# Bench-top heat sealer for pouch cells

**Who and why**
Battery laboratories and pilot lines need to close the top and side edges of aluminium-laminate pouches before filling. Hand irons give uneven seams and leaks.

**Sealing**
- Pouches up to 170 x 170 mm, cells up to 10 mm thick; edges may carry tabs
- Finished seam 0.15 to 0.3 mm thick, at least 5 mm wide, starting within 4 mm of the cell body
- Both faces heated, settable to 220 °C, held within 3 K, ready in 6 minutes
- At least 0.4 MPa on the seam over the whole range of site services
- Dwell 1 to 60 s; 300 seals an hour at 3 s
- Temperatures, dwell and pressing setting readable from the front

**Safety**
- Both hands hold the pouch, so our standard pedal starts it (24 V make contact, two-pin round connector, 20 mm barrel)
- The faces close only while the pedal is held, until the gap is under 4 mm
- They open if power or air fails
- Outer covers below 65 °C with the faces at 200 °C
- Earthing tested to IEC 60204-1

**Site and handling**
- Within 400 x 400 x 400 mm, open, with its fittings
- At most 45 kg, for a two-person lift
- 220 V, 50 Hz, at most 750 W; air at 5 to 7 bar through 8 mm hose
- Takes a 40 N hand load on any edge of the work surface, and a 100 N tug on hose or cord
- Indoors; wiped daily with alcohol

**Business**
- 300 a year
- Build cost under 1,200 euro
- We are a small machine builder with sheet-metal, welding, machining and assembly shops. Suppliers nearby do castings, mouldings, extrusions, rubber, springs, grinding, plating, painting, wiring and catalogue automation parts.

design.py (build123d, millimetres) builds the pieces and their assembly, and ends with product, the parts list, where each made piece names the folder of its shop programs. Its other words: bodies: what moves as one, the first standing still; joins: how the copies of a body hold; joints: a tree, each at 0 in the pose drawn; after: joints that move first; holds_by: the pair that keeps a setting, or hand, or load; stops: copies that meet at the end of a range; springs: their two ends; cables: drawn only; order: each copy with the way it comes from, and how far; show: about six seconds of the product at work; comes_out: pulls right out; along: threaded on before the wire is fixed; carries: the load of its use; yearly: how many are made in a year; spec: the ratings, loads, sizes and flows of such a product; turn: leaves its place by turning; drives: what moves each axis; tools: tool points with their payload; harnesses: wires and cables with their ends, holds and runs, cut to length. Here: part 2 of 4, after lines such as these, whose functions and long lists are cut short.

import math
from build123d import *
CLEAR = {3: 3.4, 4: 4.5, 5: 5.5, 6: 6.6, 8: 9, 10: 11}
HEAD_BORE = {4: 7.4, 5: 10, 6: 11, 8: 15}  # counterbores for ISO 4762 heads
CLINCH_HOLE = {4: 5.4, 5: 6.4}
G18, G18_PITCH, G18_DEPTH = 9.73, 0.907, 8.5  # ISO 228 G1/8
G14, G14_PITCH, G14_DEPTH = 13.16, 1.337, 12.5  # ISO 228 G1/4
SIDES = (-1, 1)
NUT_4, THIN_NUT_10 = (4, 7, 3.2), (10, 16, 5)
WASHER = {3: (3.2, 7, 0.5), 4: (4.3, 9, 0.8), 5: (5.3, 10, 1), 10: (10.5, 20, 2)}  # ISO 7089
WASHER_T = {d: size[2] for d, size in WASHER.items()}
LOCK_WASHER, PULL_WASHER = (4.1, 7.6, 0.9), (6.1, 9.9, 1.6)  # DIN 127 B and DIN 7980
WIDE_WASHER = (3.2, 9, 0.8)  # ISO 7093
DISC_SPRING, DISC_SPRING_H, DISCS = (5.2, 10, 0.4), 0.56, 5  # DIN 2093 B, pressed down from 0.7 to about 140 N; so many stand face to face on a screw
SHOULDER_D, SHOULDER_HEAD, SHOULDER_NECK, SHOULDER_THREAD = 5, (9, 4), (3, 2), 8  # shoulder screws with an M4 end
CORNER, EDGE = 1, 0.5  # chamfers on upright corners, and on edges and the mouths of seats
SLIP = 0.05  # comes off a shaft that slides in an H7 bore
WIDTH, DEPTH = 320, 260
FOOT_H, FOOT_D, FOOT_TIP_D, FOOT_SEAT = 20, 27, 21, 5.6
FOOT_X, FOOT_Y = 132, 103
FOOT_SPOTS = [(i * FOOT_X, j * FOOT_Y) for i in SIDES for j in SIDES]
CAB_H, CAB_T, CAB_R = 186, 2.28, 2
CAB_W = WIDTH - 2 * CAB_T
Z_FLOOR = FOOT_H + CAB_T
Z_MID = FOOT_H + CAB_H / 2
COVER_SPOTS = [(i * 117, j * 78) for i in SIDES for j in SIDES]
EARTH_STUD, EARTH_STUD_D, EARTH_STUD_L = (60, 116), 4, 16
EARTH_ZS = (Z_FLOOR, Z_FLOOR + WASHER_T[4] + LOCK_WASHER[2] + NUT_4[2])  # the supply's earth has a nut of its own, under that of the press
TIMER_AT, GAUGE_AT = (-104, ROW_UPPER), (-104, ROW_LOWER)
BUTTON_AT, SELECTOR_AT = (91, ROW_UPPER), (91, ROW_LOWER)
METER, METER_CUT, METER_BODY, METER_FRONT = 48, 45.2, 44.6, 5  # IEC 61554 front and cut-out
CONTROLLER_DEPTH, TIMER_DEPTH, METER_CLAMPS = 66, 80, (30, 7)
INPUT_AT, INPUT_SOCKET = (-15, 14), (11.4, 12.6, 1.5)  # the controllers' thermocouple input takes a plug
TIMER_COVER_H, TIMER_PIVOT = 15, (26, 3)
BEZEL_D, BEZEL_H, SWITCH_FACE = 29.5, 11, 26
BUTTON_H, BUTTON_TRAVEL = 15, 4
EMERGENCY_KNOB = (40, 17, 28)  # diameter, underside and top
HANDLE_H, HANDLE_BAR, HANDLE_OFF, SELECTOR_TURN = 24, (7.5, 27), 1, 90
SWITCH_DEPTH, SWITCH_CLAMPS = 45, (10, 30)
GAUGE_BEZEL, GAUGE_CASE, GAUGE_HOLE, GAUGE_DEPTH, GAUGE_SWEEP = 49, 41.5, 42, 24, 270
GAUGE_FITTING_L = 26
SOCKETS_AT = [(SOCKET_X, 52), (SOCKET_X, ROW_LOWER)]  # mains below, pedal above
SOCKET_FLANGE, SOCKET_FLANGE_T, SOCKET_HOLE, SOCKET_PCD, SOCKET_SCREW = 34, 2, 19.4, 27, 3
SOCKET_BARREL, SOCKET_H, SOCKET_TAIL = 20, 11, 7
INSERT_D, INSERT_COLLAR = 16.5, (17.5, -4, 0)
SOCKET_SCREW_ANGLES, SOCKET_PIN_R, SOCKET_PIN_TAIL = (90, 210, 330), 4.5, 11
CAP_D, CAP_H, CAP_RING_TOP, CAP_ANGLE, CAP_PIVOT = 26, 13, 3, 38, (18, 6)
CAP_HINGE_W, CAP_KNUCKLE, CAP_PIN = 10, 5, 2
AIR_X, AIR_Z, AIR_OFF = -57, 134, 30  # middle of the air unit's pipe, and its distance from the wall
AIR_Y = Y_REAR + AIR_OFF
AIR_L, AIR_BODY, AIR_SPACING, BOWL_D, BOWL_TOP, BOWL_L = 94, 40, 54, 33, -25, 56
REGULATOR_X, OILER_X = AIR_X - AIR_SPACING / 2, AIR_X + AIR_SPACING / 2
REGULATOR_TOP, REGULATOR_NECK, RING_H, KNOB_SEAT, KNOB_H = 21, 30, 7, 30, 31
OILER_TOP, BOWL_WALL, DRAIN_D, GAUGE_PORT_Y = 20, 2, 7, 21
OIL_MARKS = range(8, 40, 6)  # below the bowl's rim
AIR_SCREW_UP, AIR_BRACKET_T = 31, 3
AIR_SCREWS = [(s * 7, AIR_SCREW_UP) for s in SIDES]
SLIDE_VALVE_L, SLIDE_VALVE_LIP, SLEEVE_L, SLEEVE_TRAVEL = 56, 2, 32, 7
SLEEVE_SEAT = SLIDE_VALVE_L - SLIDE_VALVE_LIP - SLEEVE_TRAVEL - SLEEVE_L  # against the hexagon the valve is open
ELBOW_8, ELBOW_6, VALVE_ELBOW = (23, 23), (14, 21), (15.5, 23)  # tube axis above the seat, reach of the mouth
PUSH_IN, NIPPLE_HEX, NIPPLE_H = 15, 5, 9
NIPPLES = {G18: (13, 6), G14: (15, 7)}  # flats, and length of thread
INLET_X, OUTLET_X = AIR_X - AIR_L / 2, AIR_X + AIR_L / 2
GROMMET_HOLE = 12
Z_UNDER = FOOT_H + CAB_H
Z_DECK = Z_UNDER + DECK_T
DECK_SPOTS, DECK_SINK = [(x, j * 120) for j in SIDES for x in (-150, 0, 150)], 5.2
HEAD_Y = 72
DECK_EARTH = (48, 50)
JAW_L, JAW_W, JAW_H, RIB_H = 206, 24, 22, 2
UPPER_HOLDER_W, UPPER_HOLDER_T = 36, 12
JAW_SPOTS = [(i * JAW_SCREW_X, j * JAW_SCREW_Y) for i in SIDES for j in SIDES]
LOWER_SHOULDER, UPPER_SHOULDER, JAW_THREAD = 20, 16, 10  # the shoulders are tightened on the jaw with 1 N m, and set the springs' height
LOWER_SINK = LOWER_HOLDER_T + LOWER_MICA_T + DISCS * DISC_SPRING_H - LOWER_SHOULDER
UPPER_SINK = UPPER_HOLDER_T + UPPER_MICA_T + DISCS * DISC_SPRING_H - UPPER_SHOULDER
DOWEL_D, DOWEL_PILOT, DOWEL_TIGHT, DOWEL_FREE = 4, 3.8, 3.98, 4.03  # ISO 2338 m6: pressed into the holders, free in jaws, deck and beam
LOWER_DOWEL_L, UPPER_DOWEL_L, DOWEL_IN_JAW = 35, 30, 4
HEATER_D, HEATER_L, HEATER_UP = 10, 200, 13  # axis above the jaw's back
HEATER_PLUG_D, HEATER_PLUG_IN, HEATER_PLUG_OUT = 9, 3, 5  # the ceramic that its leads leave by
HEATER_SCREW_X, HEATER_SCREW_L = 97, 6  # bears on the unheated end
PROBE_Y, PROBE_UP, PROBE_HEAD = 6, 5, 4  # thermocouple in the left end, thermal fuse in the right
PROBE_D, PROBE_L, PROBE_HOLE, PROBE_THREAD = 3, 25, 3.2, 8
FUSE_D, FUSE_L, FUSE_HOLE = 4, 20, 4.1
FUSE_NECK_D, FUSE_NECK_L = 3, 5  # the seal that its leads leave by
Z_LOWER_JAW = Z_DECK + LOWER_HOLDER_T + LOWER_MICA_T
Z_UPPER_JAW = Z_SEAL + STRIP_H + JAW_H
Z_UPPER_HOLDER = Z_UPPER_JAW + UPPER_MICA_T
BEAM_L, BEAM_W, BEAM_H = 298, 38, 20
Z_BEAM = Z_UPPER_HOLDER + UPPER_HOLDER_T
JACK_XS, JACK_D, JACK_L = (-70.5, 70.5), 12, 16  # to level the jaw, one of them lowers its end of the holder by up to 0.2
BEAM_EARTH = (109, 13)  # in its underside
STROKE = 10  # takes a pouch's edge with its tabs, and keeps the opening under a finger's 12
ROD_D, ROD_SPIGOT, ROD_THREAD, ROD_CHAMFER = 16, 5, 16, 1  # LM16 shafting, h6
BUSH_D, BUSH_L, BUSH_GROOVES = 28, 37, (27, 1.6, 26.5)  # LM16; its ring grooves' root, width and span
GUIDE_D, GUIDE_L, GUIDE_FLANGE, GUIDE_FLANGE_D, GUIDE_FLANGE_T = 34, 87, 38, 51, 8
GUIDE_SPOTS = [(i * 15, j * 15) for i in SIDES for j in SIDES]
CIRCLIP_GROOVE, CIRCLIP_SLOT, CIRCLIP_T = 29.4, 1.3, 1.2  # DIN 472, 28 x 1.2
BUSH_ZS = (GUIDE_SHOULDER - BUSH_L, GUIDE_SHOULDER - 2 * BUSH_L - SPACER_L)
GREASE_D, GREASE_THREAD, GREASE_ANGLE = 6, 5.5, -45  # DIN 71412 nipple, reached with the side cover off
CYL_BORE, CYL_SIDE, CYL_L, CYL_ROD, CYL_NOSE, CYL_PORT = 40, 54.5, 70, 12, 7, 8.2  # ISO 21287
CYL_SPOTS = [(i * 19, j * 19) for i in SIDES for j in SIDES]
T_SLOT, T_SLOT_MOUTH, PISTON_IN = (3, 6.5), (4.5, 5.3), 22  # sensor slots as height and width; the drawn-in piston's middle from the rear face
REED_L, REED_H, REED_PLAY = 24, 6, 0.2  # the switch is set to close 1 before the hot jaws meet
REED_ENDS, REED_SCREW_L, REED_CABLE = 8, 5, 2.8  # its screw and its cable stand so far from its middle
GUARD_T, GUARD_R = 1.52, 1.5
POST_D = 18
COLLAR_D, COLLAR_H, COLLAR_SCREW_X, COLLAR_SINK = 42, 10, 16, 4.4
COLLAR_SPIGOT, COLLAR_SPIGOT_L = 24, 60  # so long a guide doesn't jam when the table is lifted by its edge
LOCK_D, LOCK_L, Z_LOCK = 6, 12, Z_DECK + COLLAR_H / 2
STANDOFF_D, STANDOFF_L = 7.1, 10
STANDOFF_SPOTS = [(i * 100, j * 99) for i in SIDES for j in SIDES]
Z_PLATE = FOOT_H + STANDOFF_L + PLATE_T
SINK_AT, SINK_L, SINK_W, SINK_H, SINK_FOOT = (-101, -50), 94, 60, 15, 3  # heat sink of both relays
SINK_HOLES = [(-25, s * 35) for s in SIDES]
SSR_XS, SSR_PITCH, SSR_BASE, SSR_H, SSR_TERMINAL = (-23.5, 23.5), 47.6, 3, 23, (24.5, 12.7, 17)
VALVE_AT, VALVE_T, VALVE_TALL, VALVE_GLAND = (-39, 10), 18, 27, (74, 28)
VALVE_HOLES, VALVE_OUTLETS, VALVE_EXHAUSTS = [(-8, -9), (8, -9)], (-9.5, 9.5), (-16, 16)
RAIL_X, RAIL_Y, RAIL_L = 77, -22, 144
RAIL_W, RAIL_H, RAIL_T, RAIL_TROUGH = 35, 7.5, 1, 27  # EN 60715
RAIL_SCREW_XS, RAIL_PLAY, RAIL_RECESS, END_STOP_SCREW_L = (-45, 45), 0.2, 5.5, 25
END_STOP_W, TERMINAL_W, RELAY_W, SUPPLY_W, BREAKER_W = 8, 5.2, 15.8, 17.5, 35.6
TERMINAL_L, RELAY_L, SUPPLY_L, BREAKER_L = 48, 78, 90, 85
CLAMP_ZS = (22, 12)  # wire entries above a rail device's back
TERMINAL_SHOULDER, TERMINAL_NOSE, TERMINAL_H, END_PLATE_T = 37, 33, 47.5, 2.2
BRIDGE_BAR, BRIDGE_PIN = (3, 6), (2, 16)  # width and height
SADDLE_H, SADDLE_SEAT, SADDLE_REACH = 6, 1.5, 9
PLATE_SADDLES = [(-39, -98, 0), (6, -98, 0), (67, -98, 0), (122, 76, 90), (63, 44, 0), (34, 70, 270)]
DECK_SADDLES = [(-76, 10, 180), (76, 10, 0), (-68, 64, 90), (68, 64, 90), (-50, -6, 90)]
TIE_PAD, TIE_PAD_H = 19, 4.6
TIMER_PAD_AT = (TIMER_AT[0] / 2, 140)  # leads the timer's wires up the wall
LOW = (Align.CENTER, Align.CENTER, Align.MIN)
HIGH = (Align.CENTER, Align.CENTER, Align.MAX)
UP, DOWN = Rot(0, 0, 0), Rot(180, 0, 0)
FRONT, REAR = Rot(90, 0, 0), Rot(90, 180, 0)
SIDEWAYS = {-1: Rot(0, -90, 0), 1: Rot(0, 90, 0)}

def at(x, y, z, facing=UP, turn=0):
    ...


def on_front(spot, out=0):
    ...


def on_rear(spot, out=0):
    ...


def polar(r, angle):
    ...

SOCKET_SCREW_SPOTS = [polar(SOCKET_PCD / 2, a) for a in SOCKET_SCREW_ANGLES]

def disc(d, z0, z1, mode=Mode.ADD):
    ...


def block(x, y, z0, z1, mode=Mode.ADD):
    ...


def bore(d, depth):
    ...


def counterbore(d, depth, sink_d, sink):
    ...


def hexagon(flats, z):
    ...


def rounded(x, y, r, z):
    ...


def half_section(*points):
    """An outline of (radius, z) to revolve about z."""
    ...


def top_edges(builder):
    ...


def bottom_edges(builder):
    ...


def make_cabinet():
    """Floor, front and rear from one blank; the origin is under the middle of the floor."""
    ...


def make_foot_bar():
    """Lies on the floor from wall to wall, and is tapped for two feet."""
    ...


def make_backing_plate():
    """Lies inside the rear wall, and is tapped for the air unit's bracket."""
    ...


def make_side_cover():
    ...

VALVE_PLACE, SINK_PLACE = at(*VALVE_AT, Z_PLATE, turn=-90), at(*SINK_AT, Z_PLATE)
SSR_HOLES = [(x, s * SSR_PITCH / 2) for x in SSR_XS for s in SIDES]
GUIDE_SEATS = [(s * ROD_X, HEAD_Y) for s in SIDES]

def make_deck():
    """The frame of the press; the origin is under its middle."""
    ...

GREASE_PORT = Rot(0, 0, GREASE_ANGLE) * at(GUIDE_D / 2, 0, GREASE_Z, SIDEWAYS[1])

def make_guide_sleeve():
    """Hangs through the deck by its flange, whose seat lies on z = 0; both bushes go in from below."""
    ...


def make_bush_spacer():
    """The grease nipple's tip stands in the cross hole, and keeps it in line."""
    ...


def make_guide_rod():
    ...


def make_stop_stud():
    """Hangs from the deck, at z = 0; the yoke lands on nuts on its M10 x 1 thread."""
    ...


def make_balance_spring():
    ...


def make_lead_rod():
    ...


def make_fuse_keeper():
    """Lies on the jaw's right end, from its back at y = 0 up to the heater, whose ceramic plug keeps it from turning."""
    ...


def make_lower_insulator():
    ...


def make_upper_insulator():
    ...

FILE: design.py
def make_table_collar():
    with BuildPart() as collar:
        disc(COLLAR_D, 0, COLLAR_H)
        disc(COLLAR_SPIGOT - SLIP, -COLLAR_SPIGOT_L, 0)
        disc(POST_D, -COLLAR_SPIGOT_L, COLLAR_H, Mode.SUBTRACT)
        chamfer(top_edges(collar) + bottom_edges(collar), EDGE)
        with Locations(*[(s * COLLAR_SCREW_X, 0, COLLAR_H) for s in SIDES]):
            counterbore(CLEAR[4], COLLAR_H, HEAD_BORE[4], COLLAR_SINK)
        with Locations(at(0, -COLLAR_D / 2, COLLAR_H / 2, FRONT)):
            bore(LOCK_D, COLLAR_D / 2)
    return collar.part


# Standard fasteners


def shank(d, length, builder):
    disc(d, -length, 0)
    chamfer(bottom_edges(builder), min(0.12 * d, 0.6))


def make_cap_screw(d, length):
    head, key = {3: (5.5, 2.5), 4: (7, 3), 5: (8.5, 4), 6: (10, 5), 8: (13, 6)}[d]  # ISO 4762
    with BuildPart() as screw:
        disc(head, 0, d)
        chamfer(top_edges(screw), 0.09 * d)
        shank(d, length, screw)
        extrude(hexagon(key, d), -0.55 * d, mode=Mode.SUBTRACT)
    return screw.part


def make_button_screw(d, length):
    r, h, key = 0.95 * d, 0.55 * d, {3: 2, 4: 2.5, 5: 3}[d]  # ISO 7380
    with BuildPart() as screw:
        with BuildSketch(Plane.XZ):
            with BuildLine():
                Polyline((0.4 * d, h), (0, h), (0, 0), (r, 0), (r, 0.15 * h))
                RadiusArc((0.4 * d, h), (r, 0.15 * h), r)
            make_face()
        revolve()
        shank(d, length, screw)
        extrude(hexagon(key, h), -0.6 * h, mode=Mode.SUBTRACT)
    return screw.part


def make_pan_screw(d, length):
    h = 0.775 * d  # ISO 7045
    with BuildPart() as screw:
        disc(2 * d, 0, h)
        fillet(top_edges(screw), 0.4 * d)
        shank(d, length, screw)
        with PolarLocations(0, 2, angular_range=180):
            block(d, 0.2 * d, 0.4 * h, h, Mode.SUBTRACT)
    return screw.part


def make_countersunk_screw(d, length):
    with BuildPart() as screw:
        Cone(d / 2, 1.12 * d, 0.62 * d, align=HIGH)  # ISO 10642
        shank(d, length, screw)
        extrude(hexagon(0.625 * d, 0), -0.45 * d, mode=Mode.SUBTRACT)
    return screw.part


def make_set_screw(d, length):
    with BuildPart() as screw:
        shank(d, length, screw)  # ISO 4026
        extrude(hexagon(d / 2, 0), -0.39 * length, mode=Mode.SUBTRACT)
    return screw.part


def make_shoulder_screw(length):
    """The origin is the end of the shoulder."""
    (head, height), (neck, relief) = SHOULDER_HEAD, SHOULDER_NECK
    with BuildPart() as screw:
        disc(head, length, length + height)
        chamfer(top_edges(screw), EDGE)
        disc(SHOULDER_D, 0, length)
        disc(neck, -relief, 0)
        disc(4, -SHOULDER_THREAD, -relief)
        chamfer(bottom_edges(screw), EDGE)
        extrude(hexagon(2.5, length + height), -2.5, mode=Mode.SUBTRACT)
    return screw.part


def make_dowel(length):
    with BuildPart() as dowel:
        disc(DOWEL_D, 0, length)  # ISO 2338
        chamfer(dowel.edges().filter_by(GeomType.CIRCLE), 0.1 * DOWEL_D)
    return dowel.part


def make_nut(d, flats, height, insert=0):
    with BuildPart() as nut:
        disc(flats * 1.16, 0, height)
        chamfer(nut.edges().filter_by(GeomType.CIRCLE), 0.07 * flats)
        extrude(hexagon(flats, 0), height, mode=Mode.INTERSECT)
        if insert:
            disc(0.94 * flats, height, height + insert)
            chamfer(top_edges(nut), 0.07 * flats)
        disc(d, 0, height + insert, Mode.SUBTRACT)
    return nut.part


def make_ring(inner, outer, height):
    with BuildPart() as ring:
        disc(outer, 0, height)
        disc(inner, 0, height, Mode.SUBTRACT)
    return ring.part


def make_lock_washer(inner, outer, t):
    """Drawn pressed flat."""
    with BuildPart() as washer:
        add(make_ring(inner, outer, t))
        with Locations((outer / 2, 0)):
            block(outer, t / 2, 0, t, Mode.SUBTRACT)
    return washer.part


def make_disc_spring():
    inner, outer, t = DISC_SPRING
    with BuildPart() as spring:
        revolve(half_section((outer / 2, 0), (outer / 2, t), (inner / 2, DISC_SPRING_H), (inner / 2, DISC_SPRING_H - t)))
    return spring.part


def make_circlip():
    """Sprung into its groove, the gap toward -y."""
    r, width, lug, gap, eye = CIRCLIP_GROOVE / 2, 2.9, 4.8, 5.4, 2
    with BuildPart() as circlip:
        with BuildSketch():
            Circle(r)
            with Locations((0, -0.2 * width)):
                Circle(r - 0.8 * width, mode=Mode.SUBTRACT)
            with Locations(*[polar(r - lug / 2, s * 23 - 90) for s in SIDES]):
                Circle(0.55 * lug)
                Circle(eye / 2, mode=Mode.SUBTRACT)
            Circle(r, mode=Mode.INTERSECT)
            Rectangle(gap, 2 * r, align=(Align.CENTER, Align.MAX), mode=Mode.SUBTRACT)
        extrude(amount=CIRCLIP_T)
    return circlip.part


def make_clinch_nut(d):
    with BuildPart() as nut:
        disc({4: 7.9, 5: 8.7}[d], 0, 2)
        disc(CLINCH_HOLE[d], -0.9, 0)
        disc(d, -0.9, 2, Mode.SUBTRACT)
    return nut.part


def make_earth_stud():
    with BuildPart() as stud:
        disc(EARTH_STUD_D, 0, EARTH_STUD_L)
        chamfer(top_edges(stud), 0.45)
    return stud.part


# Bought mechanical parts


def make_foot():
    with BuildPart() as foot:
        Cone(FOOT_TIP_D / 2, FOOT_D / 2, FOOT_H, align=HIGH)
        fillet(bottom_edges(foot), 1.5)
        bore(5.3, FOOT_H)
        disc(11, -FOOT_H, -FOOT_SEAT, Mode.SUBTRACT)
    return foot.part


def make_grommet():
    with BuildPart() as grommet:
        disc(14.5, 0, 1.5)
        disc(14.5, -CAB_T - 1.5, -CAB_T)
        fillet(top_edges(grommet) + bottom_edges(grommet), 0.8)
        disc(GROMMET_HOLE, -CAB_T, 0)
        disc(9.5, -CAB_T - 1.5, 1.5, Mode.SUBTRACT)
    return grommet.part


def make_ball_bush():
    root, groove, span = BUSH_GROOVES
    with BuildPart() as bush:
        disc(BUSH_D, 0, BUSH_L)
        chamfer(bush.edges().filter_by(GeomType.CIRCLE), 0.6)
        for z in ((BUSH_L - span) / 2, (BUSH_L + span) / 2 - groove):
            disc(BUSH_D, z, z + groove, Mode.SUBTRACT)
            disc(root, z, z + groove)
        with Locations(at(0, 0, BUSH_L), DOWN):
            counterbore(ROD_D + 0.04, BUSH_L, 23.2, 0.8)  # the end rings lie a little inside; the one away from the spacer has a wiper
    return bush.part


def make_grease_nipple():
    """DIN 71412 A."""
    with BuildPart() as nipple:
        disc(GREASE_D, -GREASE_THREAD, 0)
        chamfer(bottom_edges(nipple), 0.6)
        with BuildSketch():
            RegularPolygon(3.5, 6, major_radius=False, rotation=30)
        extrude(amount=3)
        revolve(half_section((0, 3), (3, 3), (2.45, 4.4), (2.45, 5.8), (3.25, 6.8), (3.25, 7.9), (1.6, 10.5), (0, 10.5)))
        with Locations((0, 0, 10.5)):
            bore(2, 1)
            with Locations((0, 0, -0.9)):
                Sphere(0.9)  # the ball that closes it
        disc(2.5, -GREASE_THREAD, 3, Mode.SUBTRACT)
    return nipple.part


def make_cylinder_body():
    """The rear face lies on z = 0 and the ports face +y."""
    cap = 2 * CYL_PORT
    with BuildPart() as body:
        for z, side, height in ((0, CYL_SIDE, cap), (cap, CYL_SIDE - 0.6, CYL_L - 2 * cap), (CYL_L - cap, CYL_SIDE, cap)):
            extrude(rounded(side, side, 5.5, z), height)
        with Locations(*[at(s * (CYL_SIDE / 2 - T_SLOT_MOUTH[0]), 0, CYL_L / 2, SIDEWAYS[s]) for s in SIDES]):
            for height, width in (T_SLOT, T_SLOT_MOUTH):
                block(CYL_L, width, 0, height, Mode.SUBTRACT)
        with Locations((0, 0, CYL_L)):
            counterbore(CYL_ROD + 0.2, CYL_L - cap, CYL_ROD + 4, 1)
            with Locations(*CYL_SPOTS):
                bore(5.2, CYL_L)
        with Locations(*[at(0, CYL_SIDE / 2, z, REAR) for z in (CYL_PORT, CYL_L - CYL_PORT)]):
            bore(G18, G18_DEPTH)
        disc(9, 0, 2, Mode.SUBTRACT)
    return body.part


def make_cylinder_rod():
    """The origin is the rod's end."""
    with BuildPart() as rod:
        disc(CYL_ROD, 2 * CYL_PORT - CYL_L - CYL_NOSE, 0)
        with GridLocations(20, 0, 2, 1):
            block(10, CYL_ROD, 1 - CYL_NOSE, 0, Mode.SUBTRACT)  # spanner flats
        bore(8, 14)
    return rod.part


def make_reed_switch():
    """Lies along x over the slot's floor, at z = 0; its screw bears on the floor and presses it against the lips."""
    with BuildPart() as switch:
        block(REED_L, T_SLOT[1] - REED_PLAY, REED_PLAY, T_SLOT[0])
        block(REED_L, T_SLOT_MOUTH[1] - REED_PLAY, T_SLOT[0], REED_H)
        chamfer(top_edges(switch), EDGE)
        with Locations((-REED_ENDS, 0, REED_H)):
            bore(3, REED_H)
    return switch.part


# Bought air parts


def make_elbow_nipple(thread, tube):
    """The metal half of a push-in elbow, seated on z = 0."""
    flats, deep = NIPPLES[thread]
    with BuildPart() as nipple:
        disc(thread, -deep, 0)
        extrude(hexagon(flats, 0), NIPPLE_HEX)
        disc(tube + 2, NIPPLE_HEX, NIPPLE_H)
        disc(0.7 * tube, -deep, NIPPLE_H, Mode.SUBTRACT)
    return nipple.part


def make_elbow_body(thread, tube, height, reach, knob=False):
    """Pressed onto the nipple's spigot, its mouth toward +x; with a knob it is a one-way throttle."""
    body = tube + (7 if thread == G14 else 6.5)
    with BuildPart() as elbow:
        disc(body - 1, NIPPLE_HEX, height + body / 2 + 0.2)
        fillet(top_edges(elbow), 1 if knob else body / 2 - 1.5)
        if knob:
            disc(5, height, height + 12)
            disc(10, height + 12, height + 17)
        with Locations(at(0, 0, height, SIDEWAYS[1])):
            disc(body - 2, 0, 9)
            disc(body, 9, reach - 3)
            disc(body - 1, reach - 3, reach - 2.4)  # rim of the guide ring
            disc(tube + 2, reach - 3, reach - 1.5)
            disc(body, reach - 1.5, reach)  # release collar
            disc(tube + 0.2, reach - PUSH_IN, reach, Mode.SUBTRACT)
            disc(0.6 * tube, 0, reach, Mode.SUBTRACT)
        disc(tube + 2, NIPPLE_HEX, NIPPLE_H, Mode.SUBTRACT)
        disc(0.7 * tube, NIPPLE_H, height + 0.4 * tube, Mode.SUBTRACT)
    return elbow.part


def make_elbow(thread, tube, height, reach, knob=False):
    nipple, body = make_elbow_nipple(thread, tube), make_elbow_body(thread, tube, height, reach, knob)
    with BuildPart() as elbow:
        add([nipple, body])
    return elbow.part


def make_silencer():
    with BuildPart() as silencer:
        disc(G18, -6, 0)
        extrude(hexagon(12, 0), 4)
        with Locations((0, 0, 4)):
            Cone(5.5, 4, 13, align=LOW)
        disc(5, -6, 14, Mode.SUBTRACT)
    return silencer.part


VALVE_PORTS = [(x, 1) for x in VALVE_OUTLETS] + [(x, -1) for x in (0, *VALVE_EXHAUSTS)]


def valve_port(x, side):
    return at(x, side * VALVE_TALL / 2, VALVE_T / 2, REAR if side > 0 else FRONT, 90)


def make_valve_body():
    with BuildPart() as body:
        block(60, VALVE_TALL, 0, VALVE_T)
        fillet(body.edges().filter_by(Axis.X), 1)
        with Locations(*[(x, y, VALVE_T) for x, y in VALVE_HOLES]):
            bore(3.3, VALVE_T)
        with Locations(*[valve_port(*port) for port in VALVE_PORTS]):
            bore(G18, G18_DEPTH)
        for x, length in ((-32.5, 5), (36, 12)):  # spring cover, pilot block
            with Locations((x, 0)):
                block(length, VALVE_TALL - 1, 0.5, VALVE_T - 0.5)
        with Locations(at(0, 0, VALVE_T / 2, SIDEWAYS[1])):
            disc(8, 42, 68)  # armature tube
            disc(12.5, 68, 74)  # coil nut
    return body.part


def make_valve_coil():
    with BuildPart() as coil:
        with Locations((55, 0)):
            block(26, 26, 0, VALVE_T)
        with Locations((55, 26)):
            block(25, 26, 1, VALVE_T - 1)  # form C plug
        with Locations(at(*VALVE_GLAND, VALVE_T / 2, SIDEWAYS[1])):
            disc(12.5, -7, 0)  # cable gland
        with Locations(at(0, 0, VALVE_T / 2, SIDEWAYS[1])):
            disc(8.1, 42, 68, Mode.SUBTRACT)
    return coil.part


def make_air_unit_body():
    """Filter-regulator at -x, lubricator at +x and their bracket; the origin is the middle of the pipe."""
    half = AIR_SPACING / 2
    with BuildPart() as body:
        with Locations((-half, 0)):
            disc(AIR_BODY, BOWL_TOP, REGULATOR_TOP)
            disc(REGULATOR_NECK, REGULATOR_TOP, KNOB_SEAT)
        with Locations((half, 0)):
            disc(AIR_BODY + 3, BOWL_TOP, -11)
            disc(AIR_BODY - 2, -11, 11)
            disc(32, 11, OILER_TOP)
            with Locations((0, 0, -11)):
                Cone((AIR_BODY + 3) / 2, (AIR_BODY - 2) / 2, 2.5, align=LOW)  # blends the bowl's collar into the body
            with PolarLocations(17, 12):
                disc(3, 13, OILER_TOP, Mode.SUBTRACT)  # flutes round the cap
            with Locations((-11, -6.5)):
                disc(6, OILER_TOP, OILER_TOP + 3)  # filler plug
        block(AIR_L, 22, -11, 11)
        block(16, 34, -13, 13)  # joining clamp
        with Locations((-6, 20)):
            block(14, 10, -8, 7)
        with Locations((0, 8 - AIR_OFF)):
            block(16, 16, -8, AIR_SCREW_UP - 8)
        with BuildSketch(Plane.XZ.offset(AIR_OFF)):
            with Locations((0, AIR_SCREW_UP - 1)):
                RectangleRounded(30, 18, 4)
            with Locations(*AIR_SCREWS):
                Circle(CLEAR[5] / 2, mode=Mode.SUBTRACT)
        extrude(amount=-AIR_BRACKET_T)
        with Locations(at(-half, GAUGE_PORT_Y, 0, REAR)):
            disc(18, -8, 0)
            counterbore(3, AIR_BODY / 2, G18, G18_DEPTH)  # gauge port
        with Locations(*[at(s * AIR_L / 2, 0, 0, SIDEWAYS[s]) for s in SIDES]):
            counterbore(7, AIR_L / 2, G14, G14_DEPTH)
    return body.part


def make_regulator_ring():
    with BuildPart() as ring:
        disc(43, 0, RING_H)
        chamfer(top_edges(ring), 1)
        with PolarLocations(22, 24):
            disc(2, 0, RING_H, Mode.SUBTRACT)
        disc(REGULATOR_NECK, 0, RING_H, Mode.SUBTRACT)
    return ring.part


def make_regulator_knob():
    with BuildPart() as knob:
        Cone(16, 15.7, KNOB_H, align=LOW)
        fillet(top_edges(knob), 2)
        with PolarLocations(18.3, 8):
            disc(6, KNOB_H / 2, KNOB_H, Mode.SUBTRACT)  # shallow finger flutes
        disc(34, -1.5, 2)
        disc(REGULATOR_NECK + 0.2, -1.5, 0, Mode.SUBTRACT)
    return knob.part


def make_bowl(drain):
    """Hangs from z = 0."""
    with BuildPart() as bowl:
        disc(BOWL_D, -BOWL_L, 0)
        fillet(bottom_edges(bowl), 10)
        offset(amount=-BOWL_WALL, openings=bowl.faces().sort_by(Axis.Z)[-1])
        disc(14, -BOWL_L - 6, 1 - BOWL_L)
        chamfer(bottom_edges(bowl), 2)
        if drain:
            disc(DRAIN_D, -BOWL_L - 6, BOWL_WALL - BOWL_L, Mode.SUBTRACT)
        else:
            with Locations(*[(0, 0, -z) for z in OIL_MARKS]):
                with PolarLocations(BOWL_D / 2, 2, 30, 120, endpoint=True):
                    block(1.2, 5, 0, 0.8)  # level marks
    return bowl.part


def make_filter_element():
    with BuildPart() as element:
        disc(20, -19, 0)
        with PolarLocations(10.5, 6):
            block(2, 1.5, -19, 0)  # ribs of its cage
        disc(25, -22, -19)  # baffle
    return element.part


def make_filter_drain():
    """Seats on the bowl's floor, at z = 0."""
    with BuildPart() as drain:
        disc(13, 0, 4)
        disc(DRAIN_D, -13, 0)
        disc(10, -13, -8)
        disc(5, -22, -13)
    return drain.part


def make_sight_dome():
    with BuildPart() as dome:
        Cone(8, 6, 13, align=LOW)
        fillet(top_edges(dome), 3)
        disc(6, 13, 16)  # drip screw
        disc(19, 0, 3)
    return dome.part


def make_oil_tube():
    """Hangs from z = 0 and draws the oil up to the sight dome."""
    with BuildPart() as tube:
        disc(4, 2 * BOWL_WALL - BOWL_L, 0)
        bore(2.5, BOWL_L)
    return tube.part


def make_slide_valve_stem():
    """Seats on z = 0, with a G1/4 port in its far end."""
    with BuildPart() as stem:
        disc(G14, -8, SLEEVE_SEAT)
        extrude(hexagon(21, SLEEVE_SEAT), -10)
        disc(18, SLEEVE_SEAT, SLIDE_VALVE_L)
        disc(21, SLIDE_VALVE_L - SLIDE_VALVE_LIP, SLIDE_VALVE_L)
        with Locations((0, 0, SLIDE_VALVE_L)):
            counterbore(7, SLIDE_VALVE_L + 8, G14, G14_DEPTH)
    return stem.part


def make_slide_valve_sleeve():
    with BuildPart() as sleeve:
        disc(30, 0, SLEEVE_L)
        chamfer(sleeve.edges().filter_by(GeomType.CIRCLE), 2)
        with Locations((0, 0, SLEEVE_L / 2)):
            Torus(40, 27, mode=Mode.SUBTRACT)  # the waist that it is gripped by
        with Locations((0, 0, 4), (0, 0, SLEEVE_L - 4)):
            Torus(15, 0.8, mode=Mode.SUBTRACT)  # sets off a bead at each end
        disc(18.1, 0, SLEEVE_L, Mode.SUBTRACT)
    return sleeve.part


# Bought panel instruments: the panel's outer face lies on z = 0, and y is up


def make_gauge_case():
    rim, case = GAUGE_BEZEL / 2, GAUGE_CASE / 2
    with BuildPart() as gauge:
        revolve(half_section((0, -GAUGE_DEPTH), (case, -GAUGE_DEPTH), (case, 0), (rim, 0), (rim, 1.5), (rim - 2.5, 4), (20, 4), (20, -3), (0, -3)))
        disc(42, 2, 3, Mode.SUBTRACT)  # the rim is rolled over the window
        fillet(gauge.edges().filter_by(GeomType.CIRCLE).filter_by(lambda e: e.radius > case + 1 and e.center().Z > 1), 1.5)
        block(14, 14, -GAUGE_DEPTH - 8, -GAUGE_DEPTH)
        disc(G18, -GAUGE_DEPTH - 16, -GAUGE_DEPTH - 8)
        disc(3, -GAUGE_DEPTH - 16, -GAUGE_DEPTH, Mode.SUBTRACT)
    return gauge.part


def make_gauge_dial():
    with BuildPart() as dial:
        disc(40, -3, -2.2)
        for count, length in ((51, 1.8), (11, 3.4)):
            with PolarLocations(18.5 - length / 2, count, 90 - GAUGE_SWEEP / 2, GAUGE_SWEEP, endpoint=True):
                block(length, 0.4, -2.5, -2.2, Mode.SUBTRACT)
        with Locations((-4, -11), (4, -11)):
            disc(2.6, -2.2, -1.6)  # dial screws
        disc(2.1, -3, -2.2, Mode.SUBTRACT)
    return dial.part


def make_gauge_pointer():
    with BuildPart() as pointer:
        with BuildSketch(Plane.XY.offset(-1.2)):
            Polygon((-1.4, -10), (1.4, -10), (0.3, 17), (-0.3, 17), align=None)
            Circle(2.6)
        extrude(amount=0.5)
        disc(2, -3, -1.2)
    return pointer.part


def make_gauge_window():
    with BuildPart() as window:
        disc(42, 2, 3)
    return window.part


def make_gauge_clamp():
    """A stirrup over the case's back, whose legs press on the panel."""
    with BuildPart() as clamp:
        block(GAUGE_BEZEL, 20, -GAUGE_DEPTH - 1.5, -CAB_T)
        block(GAUGE_BEZEL - 3, 20, -GAUGE_DEPTH, -CAB_T, Mode.SUBTRACT)
        block(15, 15, -GAUGE_DEPTH - 1.5, -GAUGE_DEPTH, Mode.SUBTRACT)
        with GridLocations(28, 0, 2, 1):
            disc(8, -GAUGE_DEPTH - 6, -GAUGE_DEPTH - 1.5)  # knurled nuts
    return clamp.part


def make_gauge_fitting():
    """A female G1/8 push-in fitting, its threaded end on z = 0."""
    with BuildPart() as fitting:
        extrude(hexagon(14, 0), 11)
        disc(12, 11, GAUGE_FITTING_L)
        disc(G18, 0, G18_DEPTH, Mode.SUBTRACT)
        with Locations((0, 0, GAUGE_FITTING_L)):
            counterbore(4, GAUGE_FITTING_L, 6.2, PUSH_IN)
    return fitting.part


def meter_case(depth, rows, builder):
    """A 48 x 48 case with two columns of screw terminals on its back."""
    block(METER, METER, 0, METER_FRONT)
    chamfer(top_edges(builder), 0.6)
    block(METER_BODY, METER_BODY, -depth, 0)
    with GridLocations(*METER_CLAMPS, 2, rows):
        disc(5.5, -depth, 1.5 - depth, Mode.SUBTRACT)


def make_controller_case():
    with BuildPart() as case:
        meter_case(CONTROLLER_DEPTH, 6, case)
        with Locations((0, 7.5)):
            block(45, 30, METER_FRONT - 1, METER_FRONT, Mode.SUBTRACT)
        with Locations(INPUT_AT):
            block(*INPUT_SOCKET[:2], -CONTROLLER_DEPTH, INPUT_SOCKET[2] - CONTROLLER_DEPTH, Mode.SUBTRACT)
    return case.part


def make_controller_display():
    with BuildPart() as display:
        with Locations((0, 7.5)):
            block(45, 30, METER_FRONT - 1, METER_FRONT)
    return display.part


def make_controller_keys():
    with BuildPart() as keys:
        with BuildSketch(Plane.XY.offset(METER_FRONT)):
            with Locations((0, -12.7)):
                Rectangle(36, 4)
                with GridLocations(10.4, 0, 4, 1):
                    RectangleRounded(9.8, 8.4, 2)
        extrude(amount=0.3)
        with Locations((0, -12.7)):
            with GridLocations(10.4, 0, 4, 1):
                disc(7, METER_FRONT, METER_FRONT + 1.2)
        fillet(top_edges(keys), 0.6)
    return keys.part


def make_meter_clamp():
    with BuildPart() as clamp:
        block(METER, METER, -CAB_T - 10, -CAB_T)
        block(22, METER - 0.6, -CAB_T - 28, -CAB_T - 10)  # tongues that catch on the case
        block(METER_BODY, METER_BODY, -CAB_T - 28, -CAB_T, Mode.SUBTRACT)
    return clamp.part


def make_timer_case():
    with BuildPart() as case:
        meter_case(TIMER_DEPTH, 4, case)
        with Locations((0, 12)):
            block(32, 14, METER_FRONT - 1, METER_FRONT, Mode.SUBTRACT)
        with Locations((0, -8)):
            block(39, 18, 0, METER_FRONT, Mode.SUBTRACT)
        with Locations(at(0, *TIMER_PIVOT, SIDEWAYS[1])):
            disc(4.6, -15, 15)  # knuckle for the cover
    return case.part


def make_timer_display():
    with BuildPart() as display:
        with Locations((0, 12)):
            block(32, 14, METER_FRONT - 1, METER_FRONT)
    return display.part


def make_timer_switches():
    """The bank of five push-wheel switches, each with a window between two buttons."""
    with BuildPart() as bank:
        with Locations((0, -8)):
            block(39, 18, 0, 10)
            with GridLocations(6.3, 13, 5, 2):
                block(3.5, 3, 10, 12.5)
            with GridLocations(6.3, 0, 5, 1):
                block(3.4, 4.6, 8, 10, Mode.SUBTRACT)
            block(31, 6, 7, 9.4, Mode.SUBTRACT)
    return bank.part


def make_timer_wheels():
    with BuildPart() as wheels:
        with Locations((0, -8)):
            block(31, 6, 7, 9.4)
    return wheels.part


def make_timer_cover():
    with BuildPart() as cover:
        block(METER + 2.6, METER + 2.6, 1, TIMER_COVER_H)
        chamfer(top_edges(cover), 0.8)
        block(METER + 0.6, METER + 0.6, 1, TIMER_COVER_H - 1.2, Mode.SUBTRACT)
        with Locations((0, METER / 2)):
            block(METER + 0.6, 4, 1, METER_FRONT + 1, Mode.SUBTRACT)
        with Locations(at(0, TIMER_PIVOT[0], TIMER_PIVOT[1], SIDEWAYS[1])):
            for z0, z1 in ((-METER / 2 - 1.3, -15.1), (15.1, METER / 2 + 1.3)):
                disc(3.6, z0, z1)
        with Locations((0, -METER / 2 - 2)):
            block(12, 2, 10, 12)  # finger lip
    return cover.part


def make_switch_head():
    """Bezel and M22 barrel of the button, the selector and the emergency stop."""
    with BuildPart() as head:
        disc(BEZEL_D, 0, BEZEL_H)
        fillet(top_edges(head), 1.2)
        disc(22, -16, 0)
        with Locations((0, 11.5)):
            block(3, 2.4, -1.6, 0)  # lug in the hole's notch
        disc(SWITCH_FACE + 0.2, 1, BEZEL_H, Mode.SUBTRACT)
        with GridLocations(22.8, 0, 2, 1):
            block(2, 10, -14, -12, Mode.SUBTRACT)  # notches for the contact carrier's latches
    return head.part


def make_switch_nut():
    with BuildPart() as nut:
        disc(28.6, -CAB_T - 5, -CAB_T)
        with PolarLocations(14.6, 12):
            disc(2.4, -CAB_T - 5, -CAB_T, Mode.SUBTRACT)
        disc(22, -CAB_T - 5, -CAB_T, Mode.SUBTRACT)
    return nut.part


def make_switch_contacts(blocks):
    with BuildPart() as contacts:
        block(30, 34, -20, -12)
        disc(22, -16, -12, Mode.SUBTRACT)
        with GridLocations(22.8, 0, 2, 1):
            block(2, 10, -14, -12)
        with GridLocations(*SWITCH_CLAMPS, blocks, 1):
            block(9.8, 40, -SWITCH_DEPTH, -20)
            with GridLocations(*SWITCH_CLAMPS, 1, 2):
                disc(6.6, -SWITCH_DEPTH, 2 - SWITCH_DEPTH, Mode.SUBTRACT)
    return contacts.part


def make_button_lens():
    with BuildPart() as lens:
        disc(SWITCH_FACE, 1 + BUTTON_TRAVEL, BUTTON_H)
        fillet(top_edges(lens), 1.2)
        disc(20, BUTTON_H - 0.4, BUTTON_H, Mode.SUBTRACT)
    return lens.part


def make_emergency_knob():
    """Pressed in, the mushroom still clears the bezel."""
    d, under, top = EMERGENCY_KNOB
    with BuildPart() as knob:
        disc(SWITCH_FACE, 1 + BUTTON_TRAVEL, under)
        disc(d, under, top)
        fillet(top_edges(knob), 4)
    return knob.part


def make_selector_index():
    """The bar that clips into the handle, runs down its nose and shows its position."""
    nose = HANDLE_BAR[1] / 2 - HANDLE_OFF
    with BuildPart() as index:
        with Locations((0, nose - (HANDLE_BAR[1] - 1.5) / 2)):
            block(5, HANDLE_BAR[1] - 1.5, HANDLE_H - 1, HANDLE_H + 0.3)
        with Locations((0, nose - 0.75)):
            block(5, 1.5, BEZEL_H + 2, HANDLE_H)
    return index.part


def make_selector_handle():
    index = make_selector_index()
    with BuildPart() as handle:
        with BuildSketch(Plane.XY.offset(BEZEL_H + 2)):
            with Locations((0, -HANDLE_OFF)):
                RectangleRounded(*HANDLE_BAR, 1)
        extrude(amount=HANDLE_H - BEZEL_H - 2, taper=2)
        disc(SWITCH_FACE, 1, BEZEL_H + 2)
        add(index, mode=Mode.SUBTRACT)
    return handle.part


def make_socket_shell():
    with BuildPart() as shell:
        disc(SOCKET_FLANGE, 0, SOCKET_FLANGE_T)
        chamfer(top_edges(shell), EDGE)
        disc(SOCKET_BARREL, SOCKET_FLANGE_T, SOCKET_H)
        disc(19, -SOCKET_TAIL, 0)
        disc(INSERT_D, -SOCKET_TAIL, SOCKET_H, Mode.SUBTRACT)
        disc(*INSERT_COLLAR, Mode.SUBTRACT)
        with Locations(*SOCKET_SCREW_SPOTS):
            disc(SOCKET_SCREW + 0.2, 0, SOCKET_FLANGE_T, Mode.SUBTRACT)
    return shell.part


def make_socket_insert(pins):
    with BuildPart() as insert:
        disc(INSERT_D, -SOCKET_TAIL, SOCKET_FLANGE_T)
        disc(*INSERT_COLLAR)
        with PolarLocations(SOCKET_PIN_R, pins, 90):
            disc(2.5, -SOCKET_PIN_TAIL, SOCKET_H - 2)
    return insert.part

def make_cap_ring():
    """Lies on the socket's flange, under its screws, and carries the cap's hinge."""
    with BuildPart() as ring:
        with BuildSketch(Plane.XY.offset(SOCKET_FLANGE_T)):
            Circle(SOCKET_FLANGE / 2 - 1)
            Circle(SOCKET_BARREL / 2, mode=Mode.SUBTRACT)
            with Locations(*SOCKET_SCREW_SPOTS):
                Circle(SOCKET_SCREW / 2 + 0.1, mode=Mode.SUBTRACT)
        extrude(amount=CAP_RING_TOP - SOCKET_FLANGE_T)
        with Locations(Rot(0, 0, CAP_ANGLE) * Pos(CAP_PIVOT[0], 0)):
            block(CAP_KNUCKLE, CAP_KNUCKLE, SOCKET_FLANGE_T, CAP_PIVOT[1])
            with Locations(at(0, CAP_KNUCKLE / 2, CAP_PIVOT[1], FRONT)):
                disc(CAP_KNUCKLE, 0, CAP_KNUCKLE)
                disc(CAP_PIN, 0, CAP_KNUCKLE, Mode.SUBTRACT)
    return ring.part


def make_cap_pin():
    with BuildPart() as pin:
        disc(CAP_PIN, -CAP_HINGE_W / 2, CAP_HINGE_W / 2)
    return pin.part


def make_socket_cap():
    """Its hinge lies toward +x."""
    (x, z), r, rim = CAP_PIVOT, CAP_KNUCKLE / 2, 5
    with BuildPart() as cap:
        disc(CAP_D, rim, CAP_H)
        fillet(top_edges(cap), 1.5)
        with BuildSketch(Plane.XZ):
            Polygon((CAP_D / 2 - 2, rim), (x, z - r), (x + r, z - r), (x + r, z), (x, z + r + 1.5), (CAP_D / 2 - 2, CAP_H - 2), align=None)
        extrude(amount=CAP_HINGE_W / 2, both=True)
        with Locations((x, 0)):
            block(2 * CAP_KNUCKLE - 1, CAP_KNUCKLE + 0.2, 0, z + r + 0.3, Mode.SUBTRACT)
        with Locations((-CAP_D / 2 - 2, 0)):
            disc(6, CAP_H - 4, CAP_H - 2)  # finger tab
        disc(SOCKET_BARREL + 1.6, rim, SOCKET_H, Mode.SUBTRACT)
        with Locations(at(x, CAP_HINGE_W / 2, z, FRONT)):
            disc(CAP_PIN + 0.1, 0, CAP_HINGE_W, Mode.SUBTRACT)
    return cap.part


# Bought electric parts inside


def make_heater():
    """The lead end lies on z = 0."""
    with BuildPart() as heater:
        disc(HEATER_D - 0.04, -HEATER_L, 0)
        chamfer(bottom_edges(heater), EDGE)
        bore(HEATER_PLUG_D, HEATER_PLUG_IN)
    return heater.part


def make_heater_plug():
    with BuildPart() as plug:
        disc(HEATER_PLUG_D, -HEATER_PLUG_IN, HEATER_PLUG_OUT)
        chamfer(top_edges(plug), EDGE)
    return plug.part


def make_thermocouple():
    with BuildPart() as probe:
        extrude(hexagon(8, 0), PROBE_HEAD)
        disc(6, -7, 0)
        disc(PROBE_D, -PROBE_L, -7)
    return probe.part


def make_thermal_fuse():
    with BuildPart() as fuse:
        disc(FUSE_D, -FUSE_L, 0)
        chamfer(bottom_edges(fuse), 0.8)
        disc(FUSE_NECK_D, 0, FUSE_NECK_L)
    return fuse.part


def make_solid_state_relay():
    """Mains terminals at -x, control terminals at +x."""
    x, y, z = SSR_TERMINAL
    with BuildPart() as relay:
        extrude(rounded(60, 45, 2, 0), SSR_H)
        with GridLocations(SSR_PITCH, 0, 2, 1):
            disc(CLEAR[4], 0, SSR_BASE, Mode.SUBTRACT)
        with GridLocations(50, 0, 2, 1):
            block(12.4, 10, SSR_BASE, SSR_H, Mode.SUBTRACT)
        with GridLocations(2 * x, 2 * y, 2, 2):
            block(13, 11, z - 3, SSR_H, Mode.SUBTRACT)
            disc(8, z - 3, z)
    return relay.part


def make_heat_sink():
    with BuildPart() as sink:
        block(SINK_L, SINK_W, 0, SINK_H)
        block(SINK_L, SINK_W + 20, 0, SINK_FOOT)
        with GridLocations(0, SSR_PITCH / 5, 1, 6):
            block(SINK_L, 7, 0, SINK_H - 6, Mode.SUBTRACT)
        with Locations(*[(x, y, SINK_FOOT) for x, y in SINK_HOLES]):
            bore(CLEAR[4], SINK_FOOT)
        with Locations(*[(x, y, SINK_H) for x, y in SSR_HOLES]):
            bore(4, 6)
    return sink.part


def make_rail():
    with BuildPart() as rail:
        block(RAIL_L, RAIL_TROUGH, 0, RAIL_H)
        block(RAIL_L, RAIL_W, RAIL_H - RAIL_T, RAIL_H)
        block(RAIL_L, RAIL_TROUGH - 2 * RAIL_T, RAIL_T, RAIL_H, Mode.SUBTRACT)
        with Locations(*[(x, 0, RAIL_T) for x in RAIL_SCREW_XS]):
            bore(CLEAR[4], RAIL_T)
    return rail.part


def make_rail_device(width, length, shoulder, nose, height, poles=2, tiers=1, lever=False):
    """A case whose lips take a 35 mm rail that runs along x, in a recess of its back; wires enter at -y and +y."""
    with BuildPart() as case:
        block(width, length, 0, shoulder)
        block(width, nose, shoulder, height)
        chamfer(top_edges(case), 0.4)
        block(width, RAIL_W - 3, 0, RAIL_RECESS, Mode.SUBTRACT)
        block(width, RAIL_W + RAIL_PLAY, RAIL_RECESS - RAIL_T - RAIL_PLAY, RAIL_RECESS, Mode.SUBTRACT)
        for tier, z in enumerate(CLAMP_ZS[:tiers]):
            with GridLocations(width / 2, length, poles, 2):
                block(3.6, 16, z - 2.5, z + 2.5, Mode.SUBTRACT)
            with GridLocations(width / 2, length - 9 - 14 * tier, poles, 2):
                disc(4, shoulder - 4, shoulder, Mode.SUBTRACT)  # clamp screws
        if lever:
            block(width - 6, 6, height, height + 7)
    return case.part


def make_terminal():
    """A feed-through terminal with a shaft for a plug-in bridge."""
    case = make_rail_device(TERMINAL_W, TERMINAL_L, TERMINAL_SHOULDER, TERMINAL_NOSE, TERMINAL_H, poles=1)
    with BuildPart() as terminal:
        add(case)
        with Locations((0, 0, TERMINAL_H - BRIDGE_BAR[1])):
            block(TERMINAL_W, BRIDGE_BAR[0] + 0.4, 0, BRIDGE_BAR[1], Mode.SUBTRACT)
            bore(*BRIDGE_PIN)
    return terminal.part


def make_terminal_bridge():
    with BuildPart() as bridge:
        block(2 * TERMINAL_W - 1.4, BRIDGE_BAR[0], 0, BRIDGE_BAR[1])
        with GridLocations(TERMINAL_W, 0, 2, 1):
            disc(BRIDGE_PIN[0], 1 - BRIDGE_PIN[1], 0)
    return bridge.part


def make_end_stop():
    """Its screw bears on the rail's floor and draws the lips up against the flanges."""
    case = make_rail_device(END_STOP_W, 44, 25, 20, 34, tiers=0)
    with BuildPart() as stop:
        add(case)
        with Locations((0, 0, 34)):
            counterbore(3, 34, 6.6, 14)
    return stop.part


def make_saddle():
    """The origin is its screw hole; wires run along x, and the tie passes under the bridge along y."""
    with BuildPart() as saddle:
        extrude(rounded(12, 9, 2, 0), SADDLE_SEAT)
        with Locations((SADDLE_REACH, 0)):
            block(10, 9, 0, SADDLE_H)
            chamfer(top_edges(saddle), 0.8)
            block(5.2, 9, SADDLE_SEAT, SADDLE_H - 2, Mode.SUBTRACT)
        disc(CLEAR[3], 0, SADDLE_SEAT, Mode.SUBTRACT)
    return saddle.part


def make_tie_pad():
    """Its adhesive back lies on z = 0; wires run along y, and the tie passes under the bridge along x."""
    with BuildPart() as pad:
        extrude(rounded(TIE_PAD, TIE_PAD, 2, 0), SADDLE_SEAT)
        block(7, 8, 0, TIE_PAD_H)
        chamfer(top_edges(pad), EDGE)
        block(7, 4.2, SADDLE_SEAT, TIE_PAD_H - 1.3, Mode.SUBTRACT)
    return pad.part


SSR_PLACES = [SINK_PLACE * at(x, 0, SINK_H, turn=90) for x in SSR_XS]
SADDLE_PLACES = [at(x, y, Z_PLATE, UP, turn) for x, y, turn in PLATE_SADDLES] + [at(x, y, Z_UNDER, DOWN, turn) for x, y, turn in DECK_SADDLES]
CAP_PLACES = [on_rear(spot) * Rot(0, 0, CAP_ANGLE) for spot in SOCKETS_AT]
TIE_PAD_PLACE = on_front(TIMER_PAD_AT, -CAB_T) * DOWN
GUIDE_PLACES = [at(*spot, Z_DECK, turn=turn) for spot, turn in zip(GUIDE_SEATS, (2 * GREASE_ANGLE, 0))]
JAW_PLACES = [at(0, HEAD_Y, Z_LOWER_JAW), at(0, HEAD_Y, Z_UPPER_JAW, DOWN)]
JAW_ENDS = [jaw * Plane.YZ.offset(JAW_L / 2).location for jaw in JAW_PLACES]
LOWER_SCREW_SEATS = [at(x, HEAD_Y + y, Z_DECK + LOWER_SINK, DOWN) for x, y in JAW_SPOTS]
UPPER_SCREW_SEATS = [at(x, HEAD_Y + y, Z_UPPER_HOLDER + UPPER_HOLDER_T - UPPER_SINK) for x, y in JAW_SPOTS]
DISC_PLACES = [at(0, 0, (k + k % 2) * DISC_SPRING_H, DOWN if k % 2 else UP) for k in range(DISCS)]
REED_PLACE = at(CYL_SIDE / 2 - T_SLOT_MOUTH[0], HEAD_Y, Z_UNDER - PISTON_IN - STROKE, SIDEWAYS[1])
BEAM_EARTH_PLACE = at(BEAM_EARTH[0], HEAD_Y + BEAM_EARTH[1], Z_BEAM, DOWN)
HEATER_ZS = (Z_LOWER_JAW + HEATER_UP, Z_UPPER_JAW - HEATER_UP)
SLIDE_VALVE_PLACE = at(INLET_X, AIR_Y, AIR_Z, SIDEWAYS[-1])
AIR_ELBOW_PLACES = [SLIDE_VALVE_PLACE * Pos(0, 0, SLIDE_VALVE_L), at(OUTLET_X, AIR_Y, AIR_Z, SIDEWAYS[1], -90)]
GAUGE_ELBOW_PLACE = at(REGULATOR_X, AIR_Y + GAUGE_PORT_Y, AIR_Z, REAR, -90)
GAUGE_FITTING_PLACE = on_front(GAUGE_AT, -GAUGE_DEPTH - 8) * DOWN
THROTTLE_PLACES = [at(0, HEAD_Y - CYL_SIDE / 2, Z_UNDER - z, FRONT, turn) for z, turn in ((CYL_PORT, -125), (CYL_L - CYL_PORT, -100))]
SUPPLY_ELBOW_PLACE = VALVE_PLACE * valve_port(0, -1)
OUTLET_ELBOW_PLACES = [VALVE_PLACE * valve_port(x, 1) for x in VALVE_OUTLETS]

if __name__ == "__main__":
    m4_nut, m5_nut = make_clinch_nut(4), make_clinch_nut(5)
    standoff, foot, side_cover, grommet = make_ring(4, STANDOFF_D, STANDOFF_L), make_foot(), make_side_cover(), make_grommet()
    bush, guide_rod, stop_stud, spring, lead_rod = make_ball_bush(), make_guide_rod(), make_stop_stud(), make_balance_spring(), make_lead_rod()
    foot_bar, guide_sleeve, spacer, circlip, grease_nipple = make_foot_bar(), make_guide_sleeve(), make_bush_spacer(), make_circlip(), make_grease_nipple()
    lower_insulator, upper_insulator = make_lower_insulator(), make_upper_insulator()
    disc_spring, heater_plug, fuse_keeper = make_disc_spring(), make_heater_plug(), make_fuse_keeper()
    heater, thermocouple, fuse, ssr = make_heater(), make_thermocouple(), make_thermal_fuse(), make_solid_state_relay()
    controller, display, keys, meter_clamp = make_controller_case(), make_controller_display(), make_controller_keys(), make_meter_clamp()
    switch_head, switch_nut = make_switch_head(), make_switch_nut()
    socket_shell, cap_ring, socket_cap, cap_pin = make_socket_shell(), make_cap_ring(), make_socket_cap(), make_cap_pin()
    nipple_8, elbow_8 = make_elbow_nipple(G14, 8), make_elbow_body(G14, 8, *ELBOW_8)
    nipple_6, elbow_6 = make_elbow_nipple(G18, 6), make_elbow_body(G18, 6, *ELBOW_6)
    throttle, silencer = make_elbow(G18, 6, *ELBOW_6, knob=True), make_silencer()
    terminal, end_stop, saddle = make_terminal(), make_end_stop(), make_saddle()
    bridge, end_plate = make_terminal_bridge(), make_rail_device(END_PLATE_T, TERMINAL_L, TERMINAL_SHOULDER, TERMINAL_NOSE, TERMINAL_H, tiers=0)
    cap_screw = {size: make_cap_screw(*size) for size in [(3, 22), (4, 8), (4, 16), (5, 16), (5, 80), (6, 20), (8, 20), (8, 30)]}
    lower_screw, upper_screw = make_shoulder_screw(LOWER_SHOULDER), make_shoulder_screw(UPPER_SHOULDER)
    lower_dowel, upper_dowel, wide_washer = make_dowel(LOWER_DOWEL_L), make_dowel(UPPER_DOWEL_L), make_ring(*WIDE_WASHER)
    button_screw = {size: make_button_screw(*size) for size in [(3, 10), (4, 8), (5, 8), (5, 12)]}
    pan_screw = {size: make_pan_screw(*size) for size in [(3, 6), (3, 8), (3, END_STOP_SCREW_L), (4, 6), (4, 8), (4, 10), (5, 14)]}
    table_screw, heater_screw, jack_screw = make_countersunk_screw(4, 16), make_set_screw(4, HEATER_SCREW_L), make_set_screw(JACK_D, JACK_L)
    nut_4, stop_nut = make_nut(*NUT_4), make_nut(*THIN_NUT_10)
    washer = {d: make_ring(*size) for d, size in WASHER.items()}
    lock_washer, pull_washer = make_lock_washer(*LOCK_WASHER), make_lock_washer(*PULL_WASHER)
    selector_place = on_front(SELECTOR_AT) * Rot(0, 0, SELECTOR_TURN / 2)
    guard_face = BEAM_W / 2 + GUARD_T

    assembly = Compound(children=[
        at(0, 0, FOOT_H) * make_cabinet(),  # Cabinet-1
        *[at(s * FOOT_X, 0, Z_FLOOR) * foot_bar for s in SIDES],  # Foot bar
        on_rear((AIR_X, AIR_Z + AIR_SCREW_UP), -CAB_T) * DOWN * make_backing_plate(),  # Backing plate-1
        *[at(s * (CAB_W / 2 - CAB_T), y, Z_MID + z, SIDEWAYS[-s]) * m4_nut for s in SIDES for y, z in COVER_SPOTS],  # Cover nut
        *[at(x, y, Z_UNDER - CAB_T, DOWN) * m5_nut for x, y in DECK_SPOTS],  # Deck nut
        *[at(x, y, FOOT_H) * standoff for x, y in STANDOFF_SPOTS],  # Standoff
        at(*EARTH_STUD, FOOT_H) * make_earth_stud(),  # Earth stud-1
        *[at(*EARTH_STUD, z) * washer[4] for z in EARTH_ZS],  # Earth washer
        *[at(*EARTH_STUD, z + WASHER_T[4]) * lock_washer for z in EARTH_ZS],  # Earth lock washer
        *[at(*EARTH_STUD, z + WASHER_T[4] + LOCK_WASHER[2]) * nut_4 for z in EARTH_ZS],  # Earth nut
        TIE_PAD_PLACE * make_tie_pad(),  # Tie pad-1
        *[at(x, y, FOOT_H) * foot for x, y in FOOT_SPOTS],  # Foot
        *[at(x, y, FOOT_H - FOOT_SEAT, DOWN) * pan_screw[5, 14] for x, y in FOOT_SPOTS],  # Foot screw
        *[at(s * CAB_W / 2, 0, Z_MID, SIDEWAYS[s], 90) * side_cover for s in SIDES],  # Side cover
        *[at(s * WIDTH / 2, y, Z_MID + z, SIDEWAYS[s]) * button_screw[4, 8] for s in SIDES for y, z in COVER_SPOTS],  # Cover screw

        at(0, 0, Z_UNDER) * make_deck(),  # Deck-1
        *[at(x, y, Z_DECK - DECK_SINK) * cap_screw[5, 16] for x, y in DECK_SPOTS],  # Deck screw
        at(*DECK_EARTH, Z_UNDER, DOWN) * lock_washer,  # Earth lock washer-3
        at(*DECK_EARTH, Z_UNDER - LOCK_WASHER[2], DOWN) * pan_screw[4, 8],  # Deck earth screw-1
        *[place * guide_sleeve for place in GUIDE_PLACES],  # Guide sleeve
        *[place * Pos(0, 0, z) * bush for z in BUSH_ZS for place in GUIDE_PLACES],  # Ball bush
        *[place * at(0, 0, BUSH_ZS[1] + BUSH_L, turn=GREASE_ANGLE) * spacer for place in GUIDE_PLACES],  # Bush spacer
        *[place * Pos(0, 0, BUSH_ZS[1] - CIRCLIP_SLOT) * circlip for place in GUIDE_PLACES],  # Bush circlip
        *[place * GREASE_PORT * grease_nipple for place in GUIDE_PLACES],  # Grease nipple
        *[place * Pos(x, y, GUIDE_FLANGE_T) * cap_screw[4, 16] for place in GUIDE_PLACES for x, y in GUIDE_SPOTS],  # Bush screw
